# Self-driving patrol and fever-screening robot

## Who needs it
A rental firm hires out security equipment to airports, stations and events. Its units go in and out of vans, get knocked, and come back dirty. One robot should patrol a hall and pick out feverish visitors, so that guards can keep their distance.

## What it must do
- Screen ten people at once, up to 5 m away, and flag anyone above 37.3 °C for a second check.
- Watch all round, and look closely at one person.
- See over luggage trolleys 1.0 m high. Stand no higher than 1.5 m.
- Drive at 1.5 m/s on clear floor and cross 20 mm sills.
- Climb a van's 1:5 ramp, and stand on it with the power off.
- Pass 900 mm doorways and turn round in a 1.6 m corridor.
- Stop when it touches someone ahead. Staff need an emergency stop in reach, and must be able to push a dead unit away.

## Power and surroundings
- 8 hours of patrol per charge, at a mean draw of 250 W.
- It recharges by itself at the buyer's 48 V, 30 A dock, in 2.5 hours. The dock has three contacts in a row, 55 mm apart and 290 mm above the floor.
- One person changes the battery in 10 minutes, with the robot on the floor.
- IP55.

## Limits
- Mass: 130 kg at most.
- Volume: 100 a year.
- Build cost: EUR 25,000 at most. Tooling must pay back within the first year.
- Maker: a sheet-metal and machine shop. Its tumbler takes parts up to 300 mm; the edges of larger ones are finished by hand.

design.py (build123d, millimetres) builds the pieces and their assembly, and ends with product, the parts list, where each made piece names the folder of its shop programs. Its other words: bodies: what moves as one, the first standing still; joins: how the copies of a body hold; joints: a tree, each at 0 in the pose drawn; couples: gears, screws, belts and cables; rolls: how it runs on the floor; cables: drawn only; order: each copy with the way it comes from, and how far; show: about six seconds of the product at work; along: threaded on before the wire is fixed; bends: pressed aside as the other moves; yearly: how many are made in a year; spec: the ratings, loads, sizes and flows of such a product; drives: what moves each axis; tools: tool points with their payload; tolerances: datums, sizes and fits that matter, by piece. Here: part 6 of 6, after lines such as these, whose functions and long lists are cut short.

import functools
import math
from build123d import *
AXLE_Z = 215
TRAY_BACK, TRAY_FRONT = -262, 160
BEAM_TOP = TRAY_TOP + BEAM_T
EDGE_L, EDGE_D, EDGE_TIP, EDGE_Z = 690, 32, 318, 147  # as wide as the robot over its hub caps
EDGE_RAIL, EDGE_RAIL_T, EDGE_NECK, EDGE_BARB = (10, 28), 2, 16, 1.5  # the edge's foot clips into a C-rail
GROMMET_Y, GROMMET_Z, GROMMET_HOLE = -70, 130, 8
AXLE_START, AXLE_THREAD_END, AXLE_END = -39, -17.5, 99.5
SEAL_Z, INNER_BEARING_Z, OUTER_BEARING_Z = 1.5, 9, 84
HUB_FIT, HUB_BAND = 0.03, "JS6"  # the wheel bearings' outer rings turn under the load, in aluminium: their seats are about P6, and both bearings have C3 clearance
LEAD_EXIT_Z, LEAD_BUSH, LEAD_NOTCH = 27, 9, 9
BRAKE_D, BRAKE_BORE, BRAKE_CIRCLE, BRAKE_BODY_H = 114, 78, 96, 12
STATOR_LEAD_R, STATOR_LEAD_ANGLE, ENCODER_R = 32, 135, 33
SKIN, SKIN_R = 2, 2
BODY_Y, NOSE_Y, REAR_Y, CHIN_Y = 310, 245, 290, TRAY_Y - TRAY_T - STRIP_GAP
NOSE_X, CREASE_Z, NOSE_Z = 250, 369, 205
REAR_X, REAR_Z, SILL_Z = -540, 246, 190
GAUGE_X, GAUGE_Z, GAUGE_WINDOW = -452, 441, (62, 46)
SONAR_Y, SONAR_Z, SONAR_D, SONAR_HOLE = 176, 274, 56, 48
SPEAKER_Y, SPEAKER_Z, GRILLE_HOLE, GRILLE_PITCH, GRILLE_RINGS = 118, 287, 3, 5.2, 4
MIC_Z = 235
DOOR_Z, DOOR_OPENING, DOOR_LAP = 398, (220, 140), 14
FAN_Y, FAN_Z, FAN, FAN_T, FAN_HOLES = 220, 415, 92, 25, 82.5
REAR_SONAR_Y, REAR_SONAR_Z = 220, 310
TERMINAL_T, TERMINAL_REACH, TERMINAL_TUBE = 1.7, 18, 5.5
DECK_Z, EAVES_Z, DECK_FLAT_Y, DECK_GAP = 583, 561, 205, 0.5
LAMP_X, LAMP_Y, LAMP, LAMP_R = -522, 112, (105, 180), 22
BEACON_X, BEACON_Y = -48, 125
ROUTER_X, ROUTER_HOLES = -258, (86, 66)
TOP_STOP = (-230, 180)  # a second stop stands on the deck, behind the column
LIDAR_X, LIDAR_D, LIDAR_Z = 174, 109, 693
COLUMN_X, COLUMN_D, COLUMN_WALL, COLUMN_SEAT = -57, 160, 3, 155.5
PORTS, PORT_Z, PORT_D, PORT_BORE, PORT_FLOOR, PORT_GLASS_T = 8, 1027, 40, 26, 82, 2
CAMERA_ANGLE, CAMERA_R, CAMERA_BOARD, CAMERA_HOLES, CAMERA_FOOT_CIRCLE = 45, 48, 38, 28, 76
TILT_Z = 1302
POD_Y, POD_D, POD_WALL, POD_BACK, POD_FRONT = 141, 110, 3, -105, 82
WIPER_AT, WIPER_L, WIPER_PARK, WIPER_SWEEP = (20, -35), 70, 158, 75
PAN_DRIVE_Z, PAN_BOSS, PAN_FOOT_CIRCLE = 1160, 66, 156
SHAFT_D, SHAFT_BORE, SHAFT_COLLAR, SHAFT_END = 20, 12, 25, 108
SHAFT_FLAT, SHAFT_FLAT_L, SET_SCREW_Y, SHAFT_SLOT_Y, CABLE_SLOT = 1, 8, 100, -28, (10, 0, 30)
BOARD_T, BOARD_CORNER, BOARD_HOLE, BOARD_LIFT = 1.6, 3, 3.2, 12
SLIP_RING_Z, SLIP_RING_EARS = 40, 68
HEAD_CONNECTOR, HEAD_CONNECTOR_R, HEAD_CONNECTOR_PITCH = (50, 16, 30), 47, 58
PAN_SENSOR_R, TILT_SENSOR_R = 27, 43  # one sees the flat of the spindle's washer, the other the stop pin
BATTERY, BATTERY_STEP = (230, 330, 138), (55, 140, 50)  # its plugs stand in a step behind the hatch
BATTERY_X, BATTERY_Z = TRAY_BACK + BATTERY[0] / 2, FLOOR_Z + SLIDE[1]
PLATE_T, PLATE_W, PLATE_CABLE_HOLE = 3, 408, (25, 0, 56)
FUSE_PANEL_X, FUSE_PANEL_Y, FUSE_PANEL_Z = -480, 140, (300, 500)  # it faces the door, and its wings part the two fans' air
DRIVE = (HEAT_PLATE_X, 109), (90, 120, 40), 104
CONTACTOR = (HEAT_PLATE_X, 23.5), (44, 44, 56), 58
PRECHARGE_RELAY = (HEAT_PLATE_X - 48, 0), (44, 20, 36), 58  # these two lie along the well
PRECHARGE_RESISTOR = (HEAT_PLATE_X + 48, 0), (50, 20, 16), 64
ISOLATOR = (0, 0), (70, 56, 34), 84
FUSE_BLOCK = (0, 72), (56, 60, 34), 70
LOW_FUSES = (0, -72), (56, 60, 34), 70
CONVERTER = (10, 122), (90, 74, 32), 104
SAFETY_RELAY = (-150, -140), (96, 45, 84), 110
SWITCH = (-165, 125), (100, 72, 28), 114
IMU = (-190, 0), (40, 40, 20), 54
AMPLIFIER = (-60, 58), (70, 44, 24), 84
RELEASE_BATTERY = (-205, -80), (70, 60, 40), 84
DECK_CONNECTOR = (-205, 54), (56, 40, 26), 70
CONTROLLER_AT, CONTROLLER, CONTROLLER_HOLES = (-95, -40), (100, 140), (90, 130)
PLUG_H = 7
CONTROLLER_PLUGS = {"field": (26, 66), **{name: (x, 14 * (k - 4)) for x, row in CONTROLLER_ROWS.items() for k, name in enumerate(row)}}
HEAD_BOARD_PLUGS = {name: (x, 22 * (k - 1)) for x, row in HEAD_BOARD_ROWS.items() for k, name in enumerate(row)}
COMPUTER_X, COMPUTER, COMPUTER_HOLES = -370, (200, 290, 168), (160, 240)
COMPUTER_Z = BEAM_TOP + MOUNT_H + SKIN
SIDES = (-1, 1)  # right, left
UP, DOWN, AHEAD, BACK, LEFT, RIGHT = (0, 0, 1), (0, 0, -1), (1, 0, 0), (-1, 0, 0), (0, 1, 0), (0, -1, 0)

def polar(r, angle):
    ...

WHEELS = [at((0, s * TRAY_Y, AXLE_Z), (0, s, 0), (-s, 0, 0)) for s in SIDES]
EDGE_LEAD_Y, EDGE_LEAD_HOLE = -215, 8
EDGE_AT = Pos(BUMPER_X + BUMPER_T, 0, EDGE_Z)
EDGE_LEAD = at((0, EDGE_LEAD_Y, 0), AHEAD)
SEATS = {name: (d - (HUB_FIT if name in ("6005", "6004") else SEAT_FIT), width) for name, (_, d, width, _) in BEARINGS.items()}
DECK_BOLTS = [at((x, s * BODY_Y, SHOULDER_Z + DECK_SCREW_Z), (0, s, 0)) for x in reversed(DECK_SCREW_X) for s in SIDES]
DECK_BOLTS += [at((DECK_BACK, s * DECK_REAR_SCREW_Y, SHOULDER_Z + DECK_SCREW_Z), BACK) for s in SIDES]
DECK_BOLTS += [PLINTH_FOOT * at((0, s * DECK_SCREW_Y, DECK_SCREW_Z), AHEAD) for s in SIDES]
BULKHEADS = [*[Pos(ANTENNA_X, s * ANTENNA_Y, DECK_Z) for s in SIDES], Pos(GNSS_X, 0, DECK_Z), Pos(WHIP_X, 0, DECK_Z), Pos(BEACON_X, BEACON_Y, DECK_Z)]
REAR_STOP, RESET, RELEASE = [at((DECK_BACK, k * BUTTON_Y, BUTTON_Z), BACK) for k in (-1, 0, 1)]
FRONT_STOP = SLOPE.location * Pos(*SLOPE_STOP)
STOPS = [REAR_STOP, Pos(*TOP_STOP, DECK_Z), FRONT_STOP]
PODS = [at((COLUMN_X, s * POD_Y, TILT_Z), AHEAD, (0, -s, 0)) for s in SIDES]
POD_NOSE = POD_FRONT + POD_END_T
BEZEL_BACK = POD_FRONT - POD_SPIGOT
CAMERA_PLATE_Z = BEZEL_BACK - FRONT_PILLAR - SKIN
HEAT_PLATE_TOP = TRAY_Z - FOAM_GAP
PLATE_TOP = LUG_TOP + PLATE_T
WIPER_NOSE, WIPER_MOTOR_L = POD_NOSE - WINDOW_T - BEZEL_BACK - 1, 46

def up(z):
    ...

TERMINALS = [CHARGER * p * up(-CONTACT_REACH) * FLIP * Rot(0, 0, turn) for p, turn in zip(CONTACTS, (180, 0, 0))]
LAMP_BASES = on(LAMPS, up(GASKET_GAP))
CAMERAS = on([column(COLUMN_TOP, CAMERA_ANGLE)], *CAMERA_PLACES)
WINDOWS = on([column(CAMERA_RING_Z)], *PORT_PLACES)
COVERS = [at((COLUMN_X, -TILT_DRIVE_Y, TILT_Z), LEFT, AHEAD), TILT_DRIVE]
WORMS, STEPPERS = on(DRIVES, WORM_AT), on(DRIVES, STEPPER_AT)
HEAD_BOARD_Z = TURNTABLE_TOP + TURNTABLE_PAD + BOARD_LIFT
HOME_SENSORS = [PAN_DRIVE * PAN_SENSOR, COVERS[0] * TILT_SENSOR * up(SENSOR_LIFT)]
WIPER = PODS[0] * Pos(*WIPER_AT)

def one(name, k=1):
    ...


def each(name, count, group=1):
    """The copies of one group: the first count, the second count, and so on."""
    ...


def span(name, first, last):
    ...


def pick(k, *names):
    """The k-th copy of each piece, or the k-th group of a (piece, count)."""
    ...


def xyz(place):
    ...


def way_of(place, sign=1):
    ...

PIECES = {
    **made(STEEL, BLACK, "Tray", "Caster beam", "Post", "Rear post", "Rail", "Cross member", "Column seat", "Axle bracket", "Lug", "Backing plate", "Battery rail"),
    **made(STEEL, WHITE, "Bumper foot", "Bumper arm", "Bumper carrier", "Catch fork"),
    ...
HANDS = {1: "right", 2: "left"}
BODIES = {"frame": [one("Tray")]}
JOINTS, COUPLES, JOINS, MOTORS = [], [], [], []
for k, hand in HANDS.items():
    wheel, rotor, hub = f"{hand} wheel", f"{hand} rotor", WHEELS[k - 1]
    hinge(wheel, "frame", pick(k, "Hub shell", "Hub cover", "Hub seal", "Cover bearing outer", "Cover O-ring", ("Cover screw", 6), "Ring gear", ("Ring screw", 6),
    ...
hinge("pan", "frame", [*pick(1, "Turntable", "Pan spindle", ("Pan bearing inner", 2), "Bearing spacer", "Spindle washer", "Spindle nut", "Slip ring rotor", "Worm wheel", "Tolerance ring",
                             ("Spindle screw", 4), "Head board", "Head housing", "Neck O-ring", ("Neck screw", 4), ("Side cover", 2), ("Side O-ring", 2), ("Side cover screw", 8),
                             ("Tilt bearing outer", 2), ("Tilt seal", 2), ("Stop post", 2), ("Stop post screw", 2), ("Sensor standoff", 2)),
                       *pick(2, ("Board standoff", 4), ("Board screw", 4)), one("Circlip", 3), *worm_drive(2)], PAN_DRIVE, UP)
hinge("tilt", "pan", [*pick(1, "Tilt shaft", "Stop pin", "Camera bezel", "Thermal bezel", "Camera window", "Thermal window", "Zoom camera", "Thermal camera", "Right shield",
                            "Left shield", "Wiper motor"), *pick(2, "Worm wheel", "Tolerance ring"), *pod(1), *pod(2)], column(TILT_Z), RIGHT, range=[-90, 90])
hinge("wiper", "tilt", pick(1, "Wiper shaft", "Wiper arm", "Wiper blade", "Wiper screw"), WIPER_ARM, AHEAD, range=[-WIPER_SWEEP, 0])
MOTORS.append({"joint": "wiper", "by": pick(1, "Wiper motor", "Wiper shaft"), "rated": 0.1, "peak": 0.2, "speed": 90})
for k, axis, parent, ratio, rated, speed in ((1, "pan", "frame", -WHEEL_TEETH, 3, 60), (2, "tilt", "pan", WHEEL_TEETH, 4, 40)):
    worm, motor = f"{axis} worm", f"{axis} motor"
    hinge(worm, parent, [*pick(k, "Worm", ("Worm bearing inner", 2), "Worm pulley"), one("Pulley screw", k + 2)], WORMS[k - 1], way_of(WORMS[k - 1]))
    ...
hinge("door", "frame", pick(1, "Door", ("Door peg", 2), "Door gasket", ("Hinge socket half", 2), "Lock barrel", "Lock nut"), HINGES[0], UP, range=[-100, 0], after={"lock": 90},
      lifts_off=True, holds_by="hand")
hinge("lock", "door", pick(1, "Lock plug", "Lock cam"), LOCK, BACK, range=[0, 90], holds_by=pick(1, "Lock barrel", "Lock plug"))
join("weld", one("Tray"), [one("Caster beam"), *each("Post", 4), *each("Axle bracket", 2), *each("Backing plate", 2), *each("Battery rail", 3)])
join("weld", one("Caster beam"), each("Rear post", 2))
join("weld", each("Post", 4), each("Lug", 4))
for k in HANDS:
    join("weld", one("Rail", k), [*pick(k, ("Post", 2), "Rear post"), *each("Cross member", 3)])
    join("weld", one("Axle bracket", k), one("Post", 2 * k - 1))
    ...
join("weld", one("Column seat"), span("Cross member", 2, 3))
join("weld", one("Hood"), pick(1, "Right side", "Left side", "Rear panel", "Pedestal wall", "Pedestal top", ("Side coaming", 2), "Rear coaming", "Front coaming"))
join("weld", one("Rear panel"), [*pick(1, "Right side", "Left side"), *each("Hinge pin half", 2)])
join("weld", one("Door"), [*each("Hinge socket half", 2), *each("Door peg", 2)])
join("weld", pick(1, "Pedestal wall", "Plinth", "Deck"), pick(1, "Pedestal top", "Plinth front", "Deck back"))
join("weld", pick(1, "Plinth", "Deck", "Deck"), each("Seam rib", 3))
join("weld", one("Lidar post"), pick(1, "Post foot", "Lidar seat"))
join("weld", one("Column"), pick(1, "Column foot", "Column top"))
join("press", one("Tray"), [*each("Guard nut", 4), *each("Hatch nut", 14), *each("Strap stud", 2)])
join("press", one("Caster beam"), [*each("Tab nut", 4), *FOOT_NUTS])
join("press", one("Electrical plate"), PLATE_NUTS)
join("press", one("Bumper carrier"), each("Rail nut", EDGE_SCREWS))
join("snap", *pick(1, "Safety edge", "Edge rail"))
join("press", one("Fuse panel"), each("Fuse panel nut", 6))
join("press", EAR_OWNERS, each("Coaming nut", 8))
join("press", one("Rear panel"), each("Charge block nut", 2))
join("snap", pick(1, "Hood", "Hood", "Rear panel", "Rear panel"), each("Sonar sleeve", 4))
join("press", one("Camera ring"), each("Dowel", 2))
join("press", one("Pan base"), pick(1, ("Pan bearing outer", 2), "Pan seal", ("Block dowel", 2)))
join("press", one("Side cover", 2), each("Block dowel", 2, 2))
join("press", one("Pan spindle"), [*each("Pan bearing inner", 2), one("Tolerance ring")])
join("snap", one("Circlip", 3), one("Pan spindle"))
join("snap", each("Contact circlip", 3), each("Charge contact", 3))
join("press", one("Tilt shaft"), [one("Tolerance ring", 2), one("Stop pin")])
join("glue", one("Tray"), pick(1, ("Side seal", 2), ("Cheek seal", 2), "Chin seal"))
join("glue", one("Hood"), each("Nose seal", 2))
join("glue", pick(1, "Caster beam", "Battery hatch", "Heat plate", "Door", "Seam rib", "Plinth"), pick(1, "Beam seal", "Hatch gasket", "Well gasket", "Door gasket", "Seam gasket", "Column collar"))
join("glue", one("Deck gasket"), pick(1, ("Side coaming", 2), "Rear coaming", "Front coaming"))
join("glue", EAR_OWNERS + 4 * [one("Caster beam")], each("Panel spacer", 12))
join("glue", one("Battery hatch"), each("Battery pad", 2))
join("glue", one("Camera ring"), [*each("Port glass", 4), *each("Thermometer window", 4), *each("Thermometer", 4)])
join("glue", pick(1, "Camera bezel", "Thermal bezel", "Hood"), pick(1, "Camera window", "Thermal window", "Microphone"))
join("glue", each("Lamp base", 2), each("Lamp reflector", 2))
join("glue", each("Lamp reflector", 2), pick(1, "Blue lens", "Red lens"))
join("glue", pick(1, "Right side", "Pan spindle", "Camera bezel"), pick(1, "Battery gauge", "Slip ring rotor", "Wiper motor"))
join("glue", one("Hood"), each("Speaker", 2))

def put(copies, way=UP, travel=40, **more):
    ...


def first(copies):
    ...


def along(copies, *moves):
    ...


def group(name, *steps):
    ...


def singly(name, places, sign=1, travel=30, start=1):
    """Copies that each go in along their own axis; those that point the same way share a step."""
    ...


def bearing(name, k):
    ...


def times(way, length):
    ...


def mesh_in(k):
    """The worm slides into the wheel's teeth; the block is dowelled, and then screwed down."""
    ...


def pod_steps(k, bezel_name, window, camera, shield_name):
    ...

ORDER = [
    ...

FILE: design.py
    group("head", first(one("Pan base")), put(bearing("Pan", 1), DOWN, 60), put(one("Bearing spacer")), put(bearing("Pan", 2)), put(one("Pan seal")),
          put(pick(1, "Home sensor", "Head connector"), DOWN, 60), put(pick(1, ("Sensor screw", 2), ("Connector screw", 2)), DOWN, 60),
          put("@upper head", UP, 90), put(one("Spindle washer"), DOWN, 60), put(one("Spindle nut"), DOWN),
          put("@pan wheel", DOWN, 60), put(one("Circlip", 3), DOWN, 15), *mesh_in(1), put(each("Slip ring standoff", 2), DOWN, 60),
          # The slip ring's lead goes up the spindle, gets its plug, and is plugged in through the housing's open sides
          put(pick(1, "Slip ring", "Slip ring rotor"), DOWN), put(each("Slip ring screw", 2), DOWN), put(one("Head foot"), DOWN, 60), put(each("Foot screw", 4), DOWN),
          put("@tilt axis", LEFT, 200), put(each("Side cover screw", 4, 2), LEFT), put("@stop cover", RIGHT, 60), put(each("Side cover screw", 4), RIGHT),
          # A fitting sleeve takes each seal's lip over the shaft's flat and groove
          *singly("Tilt seal", COVERS, -1, 40),
          *pod_steps(1, "Camera bezel", "Camera window", "Zoom camera", "Right shield"), *pod_steps(2, "Thermal bezel", "Thermal window", "Thermal camera", "Left shield")),
    put("@head"), *[along(each(name, 2, k), times(UP, 40), times(way, 150)) for name in ("Head sleeve", "Head bolt") for k, way in ((1, BACK), (2, AHEAD))],
    # The leads of shell, lidar, column and head are plugged in through the hood's open hatch; then the deck closes it
    group("deck", first(one("Deck")), put(one("Deck back"), DOWN, 80), put(span("Seam rib", 2, 3), DOWN, 80), put(each("Lamp gasket", 2)), put(pick(1, "Lamp base", "Lamp reflector", "Blue lens")),
          put([*pick(2, "Lamp base", "Lamp reflector"), one("Red lens")]), put(each("Lamp nut", 4), DOWN), put(pick(1, ("Rod antenna", 2), "Satellite antenna", "Whip antenna")),
          put(each("Antenna washer", 2), DOWN), put(each("Bulkhead nut", 4), DOWN), *[put(pick(k, "Stop switch", "Stop button"), way_of(p), 60) for k, p in enumerate(STOPS[:2], 1)],
          put(pick(1, "Reset button", "Release key switch"), BACK, 60), put(pick(1, "Stop nut", "Reset nut", "Release nut"), AHEAD, 50), put(one("Stop nut", 2), DOWN, 50),
          put(one("Router"), DOWN), put(span("Sealing washer", 13, 16)), put(each("Router screw", 4))),
    put("@deck", UP, 90), *singly("Sealing washer", DECK_BOLTS[2:6], start=3), *singly("Deck screw", DECK_BOLTS[2:6], start=3),
    # The battery slides in last, from behind, with the robot on its wheels
    put(one("Battery"), BACK, 600),
    group("hatch", first(one("Battery hatch")), put(pick(1, "Hatch gasket", ("Battery pad", 2)), AHEAD), put(each("Hatch spacer", 6), AHEAD)),
    along("@hatch", times(BACK, 5), times(DOWN, 200)), put(each("Hatch screw", 6), BACK),
]

# ======== Cables
def cable(d, colour, *stations):
    """Straight runs with bends of four diameters. A body's name among the stations holds for those after it."""
    body, points, through = "frame", [], []
    for station in stations:
        if isinstance(station, str):
            body = station
        else:
            points.append((body, Vector(*station)))
    for k, (body, point) in enumerate(points):
        legs = [b[1] - a[1] for a, b in zip(points[max(k - 1, 0) :], points[max(k - 1, 0) + 1 : k + 2])]
        ways, reach = [leg.normalized() for leg in legs], 0
        if len(legs) == 2:
            reach = min(4 * d * math.tan(math.radians(ways[0].get_angle(ways[1])) / 2), *(leg.length / 2 - 0.5 for leg in legs))
        ends = zip((-reach, reach), ways) if reach > 1 else [(0, ways[0])]
        through += [[body, [round(v, 1) for v in point + way * step], [round(v, 3) for v in way]] for step, way in ends]
    return {"d": d, "finish": f"{colour} rubber", "through": through}


def onto(x, y, z, level):
    """Down from a level onto a terminal."""
    return [(x, y, level), (x, y, z)]


def terminal(box, floor, level, dx=0, dy=0, side=1):
    (x, y), size, _ = box
    return onto(x + dx, side * y + dy, floor + size[2], level)


def power(box, level, dx=0, dy=0, side=1):
    return terminal(box, HEAT_PLATE_TOP, level, dx, dy, side)


def control(box, level, dx=0, dy=0, side=1):
    return terminal(box, PLATE_TOP, level, dx, dy, side)


def fused(box, y):
    """From a unit on the fuse panel, down to the run under the computer."""
    return [(FUSE_RUN, y, DOOR_Z - box[1][0] / 2), (FUSE_RUN, y, LOW_RUN)]


def battery(y):
    return onto(TRAY_BACK + BATTERY_STEP[0] - 25, y, BATTERY_Z + BATTERY[2] - BATTERY_STEP[2], LOW_RUN)


def deck_lead(start, x, y, dx, dy):
    """Under the deck's ribs and down to its connector; 400 of slack to set the deck aside is not drawn"""
    return [*start, (x, y, DECK_RUN), (DECK_DROP, y, DECK_RUN), (DECK_DROP, y, 450), *control(DECK_CONNECTOR, 450, dx, dy)]


def behind(button):
    return [xyz(button * up(-45)), xyz(button * up(-62))]


def head_pin(dx, level):
    return onto(COLUMN_X + dx, HEAD_CONNECTOR_R, PAN_DRIVE_Z - HEAD_CONNECTOR[2], level)


def down_column(dx, r, angle, level):
    """From the head's connector; 150 of slack to lift the head and unplug it is not drawn"""
    return [*from_(head_pin(dx, 1085)), *in_column(r, angle, 1058, level)]


def plug(name, level):
    x, y = CONTROLLER_PLUGS[name]
    return onto(CONTROLLER_AT[0] + x, CONTROLLER_AT[1] + y, PLATE_TOP + BOARD_LIFT + BOARD_T + PLUG_H, level)


def head_plug(name, rise=20):
    x, y = HEAD_BOARD_PLUGS[name]
    return onto(COLUMN_X + x, y, HEAD_BOARD_Z + BOARD_T + PLUG_H, HEAD_BOARD_Z + PLUG_H + rise)


def from_(stations):
    return stations[::-1]


def in_column(r, angle, *levels):
    x, y = polar(r, angle)
    return [(COLUMN_X + x, y, z) for z in levels]


def through_plate(dx, dy, low, high):
    return [(PLATE_CABLE_HOLE[0] + dx, dy, z) for z in (low, high)]


def in_hub(k, *points):
    return [xyz(WHEELS[k - 1] * Pos(*p)) for p in points]


def socket(y):
    return [(COMPUTER_X + COMPUTER[0] / 2 + 40, y, SOCKET_Z), (COMPUTER_X + COMPUTER[0] / 2, y, SOCKET_Z)]


def to_pod(s, dz):
    """A loop round the tilt shaft gives the slack for its half turn."""
    x, y, z = COLUMN_X, SHAFT_SLOT_Y + 6 * s, TILT_Z + dz
    return [(x - 10, y - 4, TILT_Z - 60), (x + 34, y - 14, TILT_Z - 20), (x + 30, y - 14, TILT_Z + 34), (x - 36, y - 8, TILT_Z + 34), "tilt", (x - 36, y, z), (x, y, z), (x, s * (SHAFT_END + 4.5), z)]


LOW_RUN, SOCKET_Z, DECK_RUN = BEAM_TOP + 10, COMPUTER_Z + 110, 522
FUSE_RUN, DECK_DROP = FUSE_PANEL_X - 18, -225
FUSE_TOP = DOOR_Z + FUSE_BLOCK[1][0] / 2
SONAR_BACK, ROUTER_Z = 22, DECK_Z - SKIN - 30
SLIP_RING_END = PAN_DRIVE_Z - SLIP_RING_Z - 28
CABLES = [
    # 48 V
    cable(8, "red", *fused(ISOLATOR, 0), *battery(0)),
    cable(8, "red", (FUSE_RUN, 10, DOOR_Z + ISOLATOR[1][0] / 2), (FUSE_RUN, 10, 472), *onto(FUSE_RUN, 85, FUSE_TOP, 472)),
    cable(8, "black", *fused(FUSE_BLOCK, 48), (-380, 48, LOW_RUN), (-310, 20, LOW_RUN), *battery(20)),
    cable(7, "red", *fused(FUSE_BLOCK, 57), (-120, 57, LOW_RUN), (-30, 45, 262), *power(CONTACTOR, 262, -14, 14)),
    cable(7, "red", *from_(power(CONTACTOR, 195, 14, 8)), *power(CONTACTOR, 195, -14, -14, -1)),
    *[cable(7, "red", *from_(power(CONTACTOR, level, 14, 10 * s, -1)), *power(DRIVE, level, 36, -20 * s, s)) for s, level in zip(SIDES, (200, 210))],
    # The precharge path bridges the second contactor
    cable(2.5, "red", *from_(power(CONTACTOR, 176, -17, -5, -1)), *power(PRECHARGE_RELAY, 176, 0, -12)),
    cable(2.5, "red", *from_(power(PRECHARGE_RELAY, 172)), *power(PRECHARGE_RESISTOR, 172, 0, 12)),
    cable(2.5, "red", *from_(power(PRECHARGE_RESISTOR, 176, 0, -12)), *power(CONTACTOR, 176, 19, 0, -1)),
    *[cable(7, "black", *fused(FUSE_BLOCK, 70 + 4 * s), (-120, 70 + 4 * s, LOW_RUN), (-30, 75 * s, 272), *power(DRIVE, 272, -36, -30 * s, s)) for s in SIDES],
    *[cable(5, "orange", *fused(FUSE_BLOCK, 86 + 3 * s), (-100, 86 + 3 * s, LOW_RUN), *through_plate(0, 19 * s, LOW_RUN, 385), *control(CONVERTER, 385, 0, 0, s)) for s in SIDES],
    *[cable(d, colour, xyz(p * Pos(TERMINAL_REACH, 0, TERMINAL_TUBE / 2)), xyz(p * Pos(reach, 0, TERMINAL_TUBE / 2)), (-470, (p * Pos(reach, 0)).position.Y, LOW_RUN),
            (-400, (p * Pos(reach, 0)).position.Y, LOW_RUN), (-310, y, LOW_RUN), *battery(y))
      for d, colour, p, reach, y in zip((5, 2.5, 5), ("red", "blue", "black"), TERMINALS, (60, 32, 60), (55, -32, -55))],
    cable(3, "grey", (GAUGE_X, 18 - REAR_Y, GAUGE_Z), (GAUGE_X, -252, GAUGE_Z), (-370, -252, GAUGE_Z), (-370, -252, LOW_RUN), (-370, 97, LOW_RUN), *from_(fused(FUSE_BLOCK, 97))),
    # Phases, then brake and encoder, through each axle: in glass-fibre sleeving, and potted where they leave it
    *[cable(4.5, "black", *from_(power(DRIVE, AXLE_Z, -36, 20 * s, s)), *in_hub(k, (0, 0, -70), (0, -1.8, AXLE_START - 6), (0, -1.8, LEAD_EXIT_Z), (-34, 0, LEAD_EXIT_Z), (-52, 0, 20.5), (-70, 0, 20.5)))
      for k, s in zip(HANDS, SIDES)],
    *[cable(3, "grey", *from_(power(DRIVE, AXLE_Z - 8, -24, 20 * s, s)), *in_hub(k, (0, 2.6, -66), (0, 2.6, LEAD_EXIT_Z), (-27, 2.6, LEAD_EXIT_Z), (*polar(STATOR_LEAD_R, STATOR_LEAD_ANGLE), LEAD_EXIT_Z),
            (*polar(STATOR_LEAD_R, STATOR_LEAD_ANGLE), 42), *[(*polar(ENCODER_R + 1, a), 42) for a in (105, 75, 45, 12)])) for k, s in zip(HANDS, SIDES)],
    *[cable(2, "blue", *in_hub(k, (*polar(STATOR_LEAD_R, STATOR_LEAD_ANGLE), 42), (*polar(BRAKE_BORE / 2, 150), 42))) for k in HANDS],
    # 24 V and 12 V: from the converters to the low-voltage fuses, and from there to the loads
    *[cable(d, colour, *fused(LOW_FUSES, y), (-100, y, LOW_RUN), *through_plate(*polar(r, angle), LOW_RUN, end[0][2]), *end) for d, colour, y, r, angle, end in (
        (6, "orange", -47, 19, 120, control(CONVERTER, 392, -22, -20)), (6, "yellow", -54, 19, 240, control(CONVERTER, 392, -22, 20, -1)),
        (5, "orange", -61, 19, 150, socket(91)), (3, "orange", -67, 19, 210, control(SAFETY_RELAY, 445, 30)), (3, "orange", -72, 10, 240, control(RELEASE_BATTERY, 420, 20, 15)),
        (5, "yellow", -78, 10, 180, plug("supply", 385)), (5, "yellow", -85, 10, 120, control(SWITCH, 378, 42, -25)), (3, "yellow", -91, 10, 60, control(AMPLIFIER, 370, 24, -12)))],
    # Stop circuit and brake release; each coil's lead also carries the mirror contact back
    *[cable(4, "yellow", *from_(power(CONTACTOR, 230, 0, -14 * s, s)), *through_plate(20, 3 * s, 290, 436), *control(SAFETY_RELAY, 436, 18, 8 * s)) for s in SIDES],
    cable(3, "yellow", *from_(power(PRECHARGE_RELAY, 230, 0, 12)), *through_plate(10, 0, 290, 452), *control(SAFETY_RELAY, 452, 30, -12)),
    cable(4, "yellow", *from_(control(SAFETY_RELAY, 424, -6, 14)), *plug("field", 424)),
    *[cable(3, "yellow", *from_(power(DRIVE, 240, -6, -15 * s, s)), *through_plate(10, 16 * s, 290, 430), *control(SAFETY_RELAY, 430, 6, 8 * s)) for s in SIDES],
    cable(5, "grey", *from_(control(SAFETY_RELAY, 430, -6)), *plug("stop", 430)),
    *[cable(4, colour, *deck_lead(behind(p), -520, 0.6 * p.position.Y, dx, -12)) for p, colour, dx in ((REAR_STOP, "yellow", -20), (RESET, "blue", -10), (RELEASE, "green", 0))],
    cable(4, "yellow", xyz(STOPS[1] * up(-45)), (*TOP_STOP, 440), *control(DECK_CONNECTOR, 440, -20, 12)),
    cable(4, "yellow", *behind(FRONT_STOP), *control(DECK_CONNECTOR, 428)),
    cable(6, "yellow", *from_(control(DECK_CONNECTOR, 438, 20, -12)), *control(SAFETY_RELAY, 438, -30)),
    cable(3, "green", *from_(control(DECK_CONNECTOR, 385, 10, -12)), *control(RELEASE_BATTERY, 385, 0, 15)),
    *[cable(3, "green", *from_(control(DECK_CONNECTOR, 400, 15 + 5 * s, 12)), *from_(through_plate(16, 10 * s, 290, 400)), *power(DRIVE, 240, 6, -15 * s, s)) for s in SIDES],
    cable(4, "red", xyz(EDGE_AT * EDGE_LEAD * up(EDGE_RAIL_T + 2.5)), (238, EDGE_LEAD_Y, EDGE_Z), (225, -185, GROMMET_Z), (205, GROMMET_Y, GROMMET_Z), (138, GROMMET_Y, GROMMET_Z),
          (138, GROMMET_Y, 440), *control(SAFETY_RELAY, 440, -18)),
    # CAN
    cable(4, "purple", *from_(power(DRIVE, 225, -18, 15, -1)), *through_plate(-19, 0, 290, 372), *plug("drives", 372)),
    cable(4, "purple", *from_(power(DRIVE, 235, 18, 15, -1)), *power(DRIVE, 235, 18, -15)),
    cable(4, "purple", *from_(battery(38)), *power(DRIVE, LOW_RUN, -18, -15)),
    cable(4, "purple", *from_(socket(-13)), *plug("computer", SOCKET_Z)),
    cable(3, "purple", *from_(control(IMU, 368)), *plug("inertial unit", 368)),
    # Ethernet: router, lidar and ring cameras have 12 V on its spare pairs; the computer and the two pods have a plain port each
    cable(5, "blue", *from_(socket(65)), *control(SWITCH, SOCKET_Z, -36)),
    cable(5, "blue", (ROUTER_X + 35, 25, ROUTER_Z), (ROUTER_X + 35, 25, 440), *control(SWITCH, 440, -24)),
    cable(6, "blue", (LIDAR_X, 0, LIDAR_Z), (LIDAR_X, 0, 420), *control(SWITCH, 420, -12)),
    *[cable(4, "blue", xyz(p), *in_column(14, CAMERA_ANGLE + 90 * k, PORT_Z, 455 - 6 * k), *control(SWITCH, 455 - 6 * k, 12 * k)) for k, p in enumerate(CAMERAS)],
    *[cable(4, "blue", *down_column(14 + 4 * s, 4, 30 + 45 * s, 462), *control(SWITCH, 462, 18 + 6 * s, -25)) for s in SIDES],
    *[cable(4, "black", xyz(p * up(-14)), xyz(p * up(DECK_RUN - DECK_Z)), *onto(ROUTER_X - 35, y, ROUTER_Z, DECK_RUN)) for p, y in zip(BULKHEADS, (-27, 27, 9, -9))],
    # Lamps, fans, sonars and sound; the shell's leads have 400 of slack to lift it, which is not drawn
    *[cable(4, "black", *deck_lead([xyz(p)], LAMP_X, p.position.Y, dx, 12)) for p, dx in zip(LAMP_BASES, (-10, 0))],
    *[cable(4, "black", *from_(control(DECK_CONNECTOR, 378, 24, dy)), *plug(name, 378)) for name, dy in (("blue lamp", -4), ("red lamp", 4))],
    cable(3, "black", xyz(BULKHEADS[4] * up(-14)), (BEACON_X, BEACON_Y, 412), *plug("beacon", 412)),
    *[cable(3, "black", (REAR_X + 12, s * (FAN_Y - FAN / 2), FAN_Z), (REAR_X + 12, s * 158, FAN_Z), (-240, s * 158, 464), *plug(f"{HANDS[k]} fan", 464)) for k, s in zip(HANDS, SIDES)],
    *[cable(4, "grey", (NOSE_X - SONAR_BACK, s * SONAR_Y, SONAR_Z), (190, s * SONAR_Y, SONAR_Z), (190, s * SONAR_Y, 394), *plug(f"sonar {k}", 394)) for k, s in zip(HANDS, SIDES)],
    *[cable(4, "grey", (REAR_X + 17, s * (REAR_SONAR_Y - 22), REAR_SONAR_Z), (REAR_X + 17, s * 178, REAR_SONAR_Z), (-290, s * 178, REAR_SONAR_Z), (-290, s * 178, 468),
            *plug(f"sonar {k + 2}", 468)) for k, s in zip(HANDS, SIDES)],
    cable(3, "white", *from_(socket(39)), *control(AMPLIFIER, SOCKET_Z, -24, -12)),
    *[cable(3, "white", (NOSE_X - SKIN - 24, s * SPEAKER_Y, SPEAKER_Z), (180, s * SPEAKER_Y, SPEAKER_Z), (180, s * SPEAKER_Y, SOCKET_Z), *control(AMPLIFIER, SOCKET_Z, 12 * s, 12)) for s in SIDES],
    cable(2.5, "white", (NOSE_X - SKIN - 5, 0, MIC_Z), (200, 0, MIC_Z), (200, 0, 400), *socket(13)),
    # Up the column; the thermometers are chained on one lead
    cable(2.5, "grey", xyz(WINDOWS[0] * Pos(-6, 0, -12.5)), *in_column(21, 0, PORT_Z - 6, 400), *plug("thermometers", 400)),
    *[cable(2.5, "grey", xyz(a * Pos(6, 0, -12.5)), xyz(a * Pos(6, 0, -50)), xyz(b * Pos(-6, 0, -50)), xyz(b * Pos(-6, 0, -12.5))) for a, b in zip(WINDOWS[::2], WINDOWS[2::2])],
    cable(4, "purple", *down_column(-6, 4, 200, 420), *plug("head", 420)),
    cable(4, "black", *down_column(-12, 20, 160, 430), *plug("pan motor", 430)),
    cable(3, "grey", *down_column(-17, 20, 113, 425), *plug("pan sensors", 425)),
    # In the pan base
    cable(5, "purple", (COLUMN_X, 0, SLIP_RING_END), (COLUMN_X, 0, 1068), *head_pin(2, 1068)),
    cable(4, "black", xyz(STEPPERS[0] * up(-45)), xyz(STEPPERS[0] * up(-62)), (COLUMN_X - 42, -5, 1092), *head_pin(-21, 1092)),
    cable(3, "grey", (COLUMN_X, PAN_SENSOR_R + 2.5, PAN_DRIVE_Z - 7), (COLUMN_X, HEAD_CONNECTOR_R - HEAD_CONNECTOR[1] / 2, PAN_DRIVE_Z - 7)),
    # Above the slip ring
    cable(5, "purple", "pan", (COLUMN_X, 0, PAN_DRIVE_Z - SLIP_RING_Z + 10), (COLUMN_X, 0, HEAD_BOARD_Z + 24), *head_plug("slip ring", 17)),
    cable(3, "black", "pan", xyz(STEPPERS[1] * up(-45)), xyz(STEPPERS[1] * up(-62)), (COLUMN_X + 40, 12, TILT_Z - 55), *head_plug("tilt motor", 14)),
    cable(2.5, "grey", "pan", xyz(HOME_SENSORS[1] * up(13)), xyz(HOME_SENSORS[1] * up(25)), xyz(HOME_SENSORS[1] * Pos(48, 0, 25)),
          (COLUMN_X + 52, -30, TILT_Z - 50), *head_plug("tilt sensors", 14)),
    *[cable(3.5, "blue", "pan", *from_(head_plug(f"{HANDS[k]} pod", 16)), *to_pod(s, 1.5), (COLUMN_X - 24, s * (SHAFT_END + 2), TILT_Z), (COLUMN_X - 56, s * (SHAFT_END + 2), TILT_Z),
            (COLUMN_X - 56, s * POD_Y, TILT_Z), xyz(PODS[k - 1] * up(CAMERA_PLATE_Z + SKIN))) for k, s in zip(HANDS, SIDES)],
    cable(2.5, "black", "pan", *from_(head_plug("wiper")), *to_pod(-1, -2), (COLUMN_X, -SHAFT_END - 5, TILT_Z - 22), xyz(WIPER), xyz(WIPER * up(BEZEL_BACK - WIPER_MOTOR_L))),
]

product = {
    "name": "Wheeled patrol and temperature-screening robot",
    "yearly": 100,

    "pieces": PIECES,
    "bodies": BODIES,
    "joins": JOINS,
    "joints": JOINTS,
    "couples": COUPLES,
    "drives": MOTORS,
    "tolerances": {piece: {"features": [{"at": [0, 0, z + SEATS[name][1] / 2], "size": HUB_BAND}]}
                   for piece, name, z in (("Hub cover", "6005", INNER_BEARING_Z), ("Hub shell", "6004", OUTER_BEARING_Z))},
    "bends": [pick(1, "Wiper blade", "Camera window")],
    "tools": [{"on": one("Zoom camera"), "at": xyz(PODS[0] * up(POD_NOSE)), "payload_kg": 0}],
    "rolls": {"along": list(AHEAD), "wheels": [[f"{hand} {part}", one(tyre, k)] for part, tyre in (("wheel", "Tyre"), ("caster", "Caster tyre")) for k, hand in HANDS.items()]},
    # 48 V: battery (60 A fuse), then isolator and fuse block behind the door; 40 A by two contactors in series to two drives (16 A peak each), 7.5 A and
    # 4 A to the two converters, 1 A to the gauge. The battery reports its charge on CAN.
    # The dock charges at 30 A; the contacts are dead until it closes the pilot line of the middle one.
    # Each drive: three phases by the black axle cable; the brake (24 V, 0.5 A to open, held at half that voltage) and the encoder by the grey one.
    # 24 V, 10 A, by the low-voltage fuse block: computer (7.5 A), release battery's charger (1 A), safety relay with its three coils and the brakes (3 A).
    # 12 V, 10 A, by the same block: controller board (5 A), amplifier (2 A), and the switch (5 A), whose ports feed router, lidar and ring cameras.
    # Controller board: lamps, beacon and fans by its MOSFETs; sonars, thermometers and inertial unit on 5 V; pan stepper (1.2 A), its encoder and
    # home sensor; CAN to drives, battery, computer and head. The amplifier drives the speakers; the microphone is on the computer's audio.
    # The thermal imager does the screening; the thermometers, each at its own I2C address, give it the surroundings' temperature and watch for fire.
    # Head board, behind the slip ring (12 V and the motor rail, fuses 2 A): tilt stepper and sensors, pods, and the wiper, which it turns round and
    # parks by its angle sensor.
    # Stop: the three buttons and the bumper edge open the relay's two channels. It cuts at once both contactors, the precharge relay, both brakes' coils, and
    # the 12 V motor rail of pan, tilt and wiper. Only the reset button starts them again. The buttons' strokes and the edge's squeeze are not drawn
    # The mirror contacts of both contactors and the precharge relay lie in series in its feedback loop: if one has welded, the other has cut the drives, and no reset is taken.
    # Start: the first contactor and the precharge relay close, and 22 ohm fill the drives' 2 mF with 2.5 A at most (44 ms, 3 J). After 0.5 s the second contactor
    # closes on the 1.3 V that the idle drives leave, about 26 A; then the brakes open.
    # Within 2 m of anything in its path, and in reverse, it creeps at 0.2 m/s, from which it stops in 18 mm of the edge's 26. The controller board
    # checks the wheels' speed against the sonars' range, without the computer. If it is too high, two force-guided relays open, one in each 24 V channel of the
    # safety relay's field input. Each has its own pin and MOSFET and is read back by its NC contact; a watchdog chip drops both if the program stalls.
    # While the release key is turned and held, it keeps the relay open and feeds both brakes from the release battery, through the third contact of each stop
    # button: staff can push a dead robot by hand, and any stop button sets the brakes again.
    "cables": CABLES,
    "order": ORDER,
    "show": [
        {"move": {"roll": 700, "pan": 50}, "seconds": 2},
        {"move": {"pan": -70, "tilt": -25}, "seconds": 2},
        {"move": {"tilt": 65, "wiper": -WIPER_SWEEP}, "seconds": 2},
        {"move": {"roll": 1200, "pan": 0, "tilt": 0, "wiper": 0}, "seconds": 2},
    ],
    # On patrol: 176 W of loads, 20 lost in the converters, 15 for steppers, relay and drives, 39 to roll at 1 m/s; 90 % of 2400 Wh last 8.6 hours.
    "spec": {"size": [980, 720, 1380], "grams": 101400, "volts": 48, "watts": 250, "run_hours": 8, "ip": 55},
}
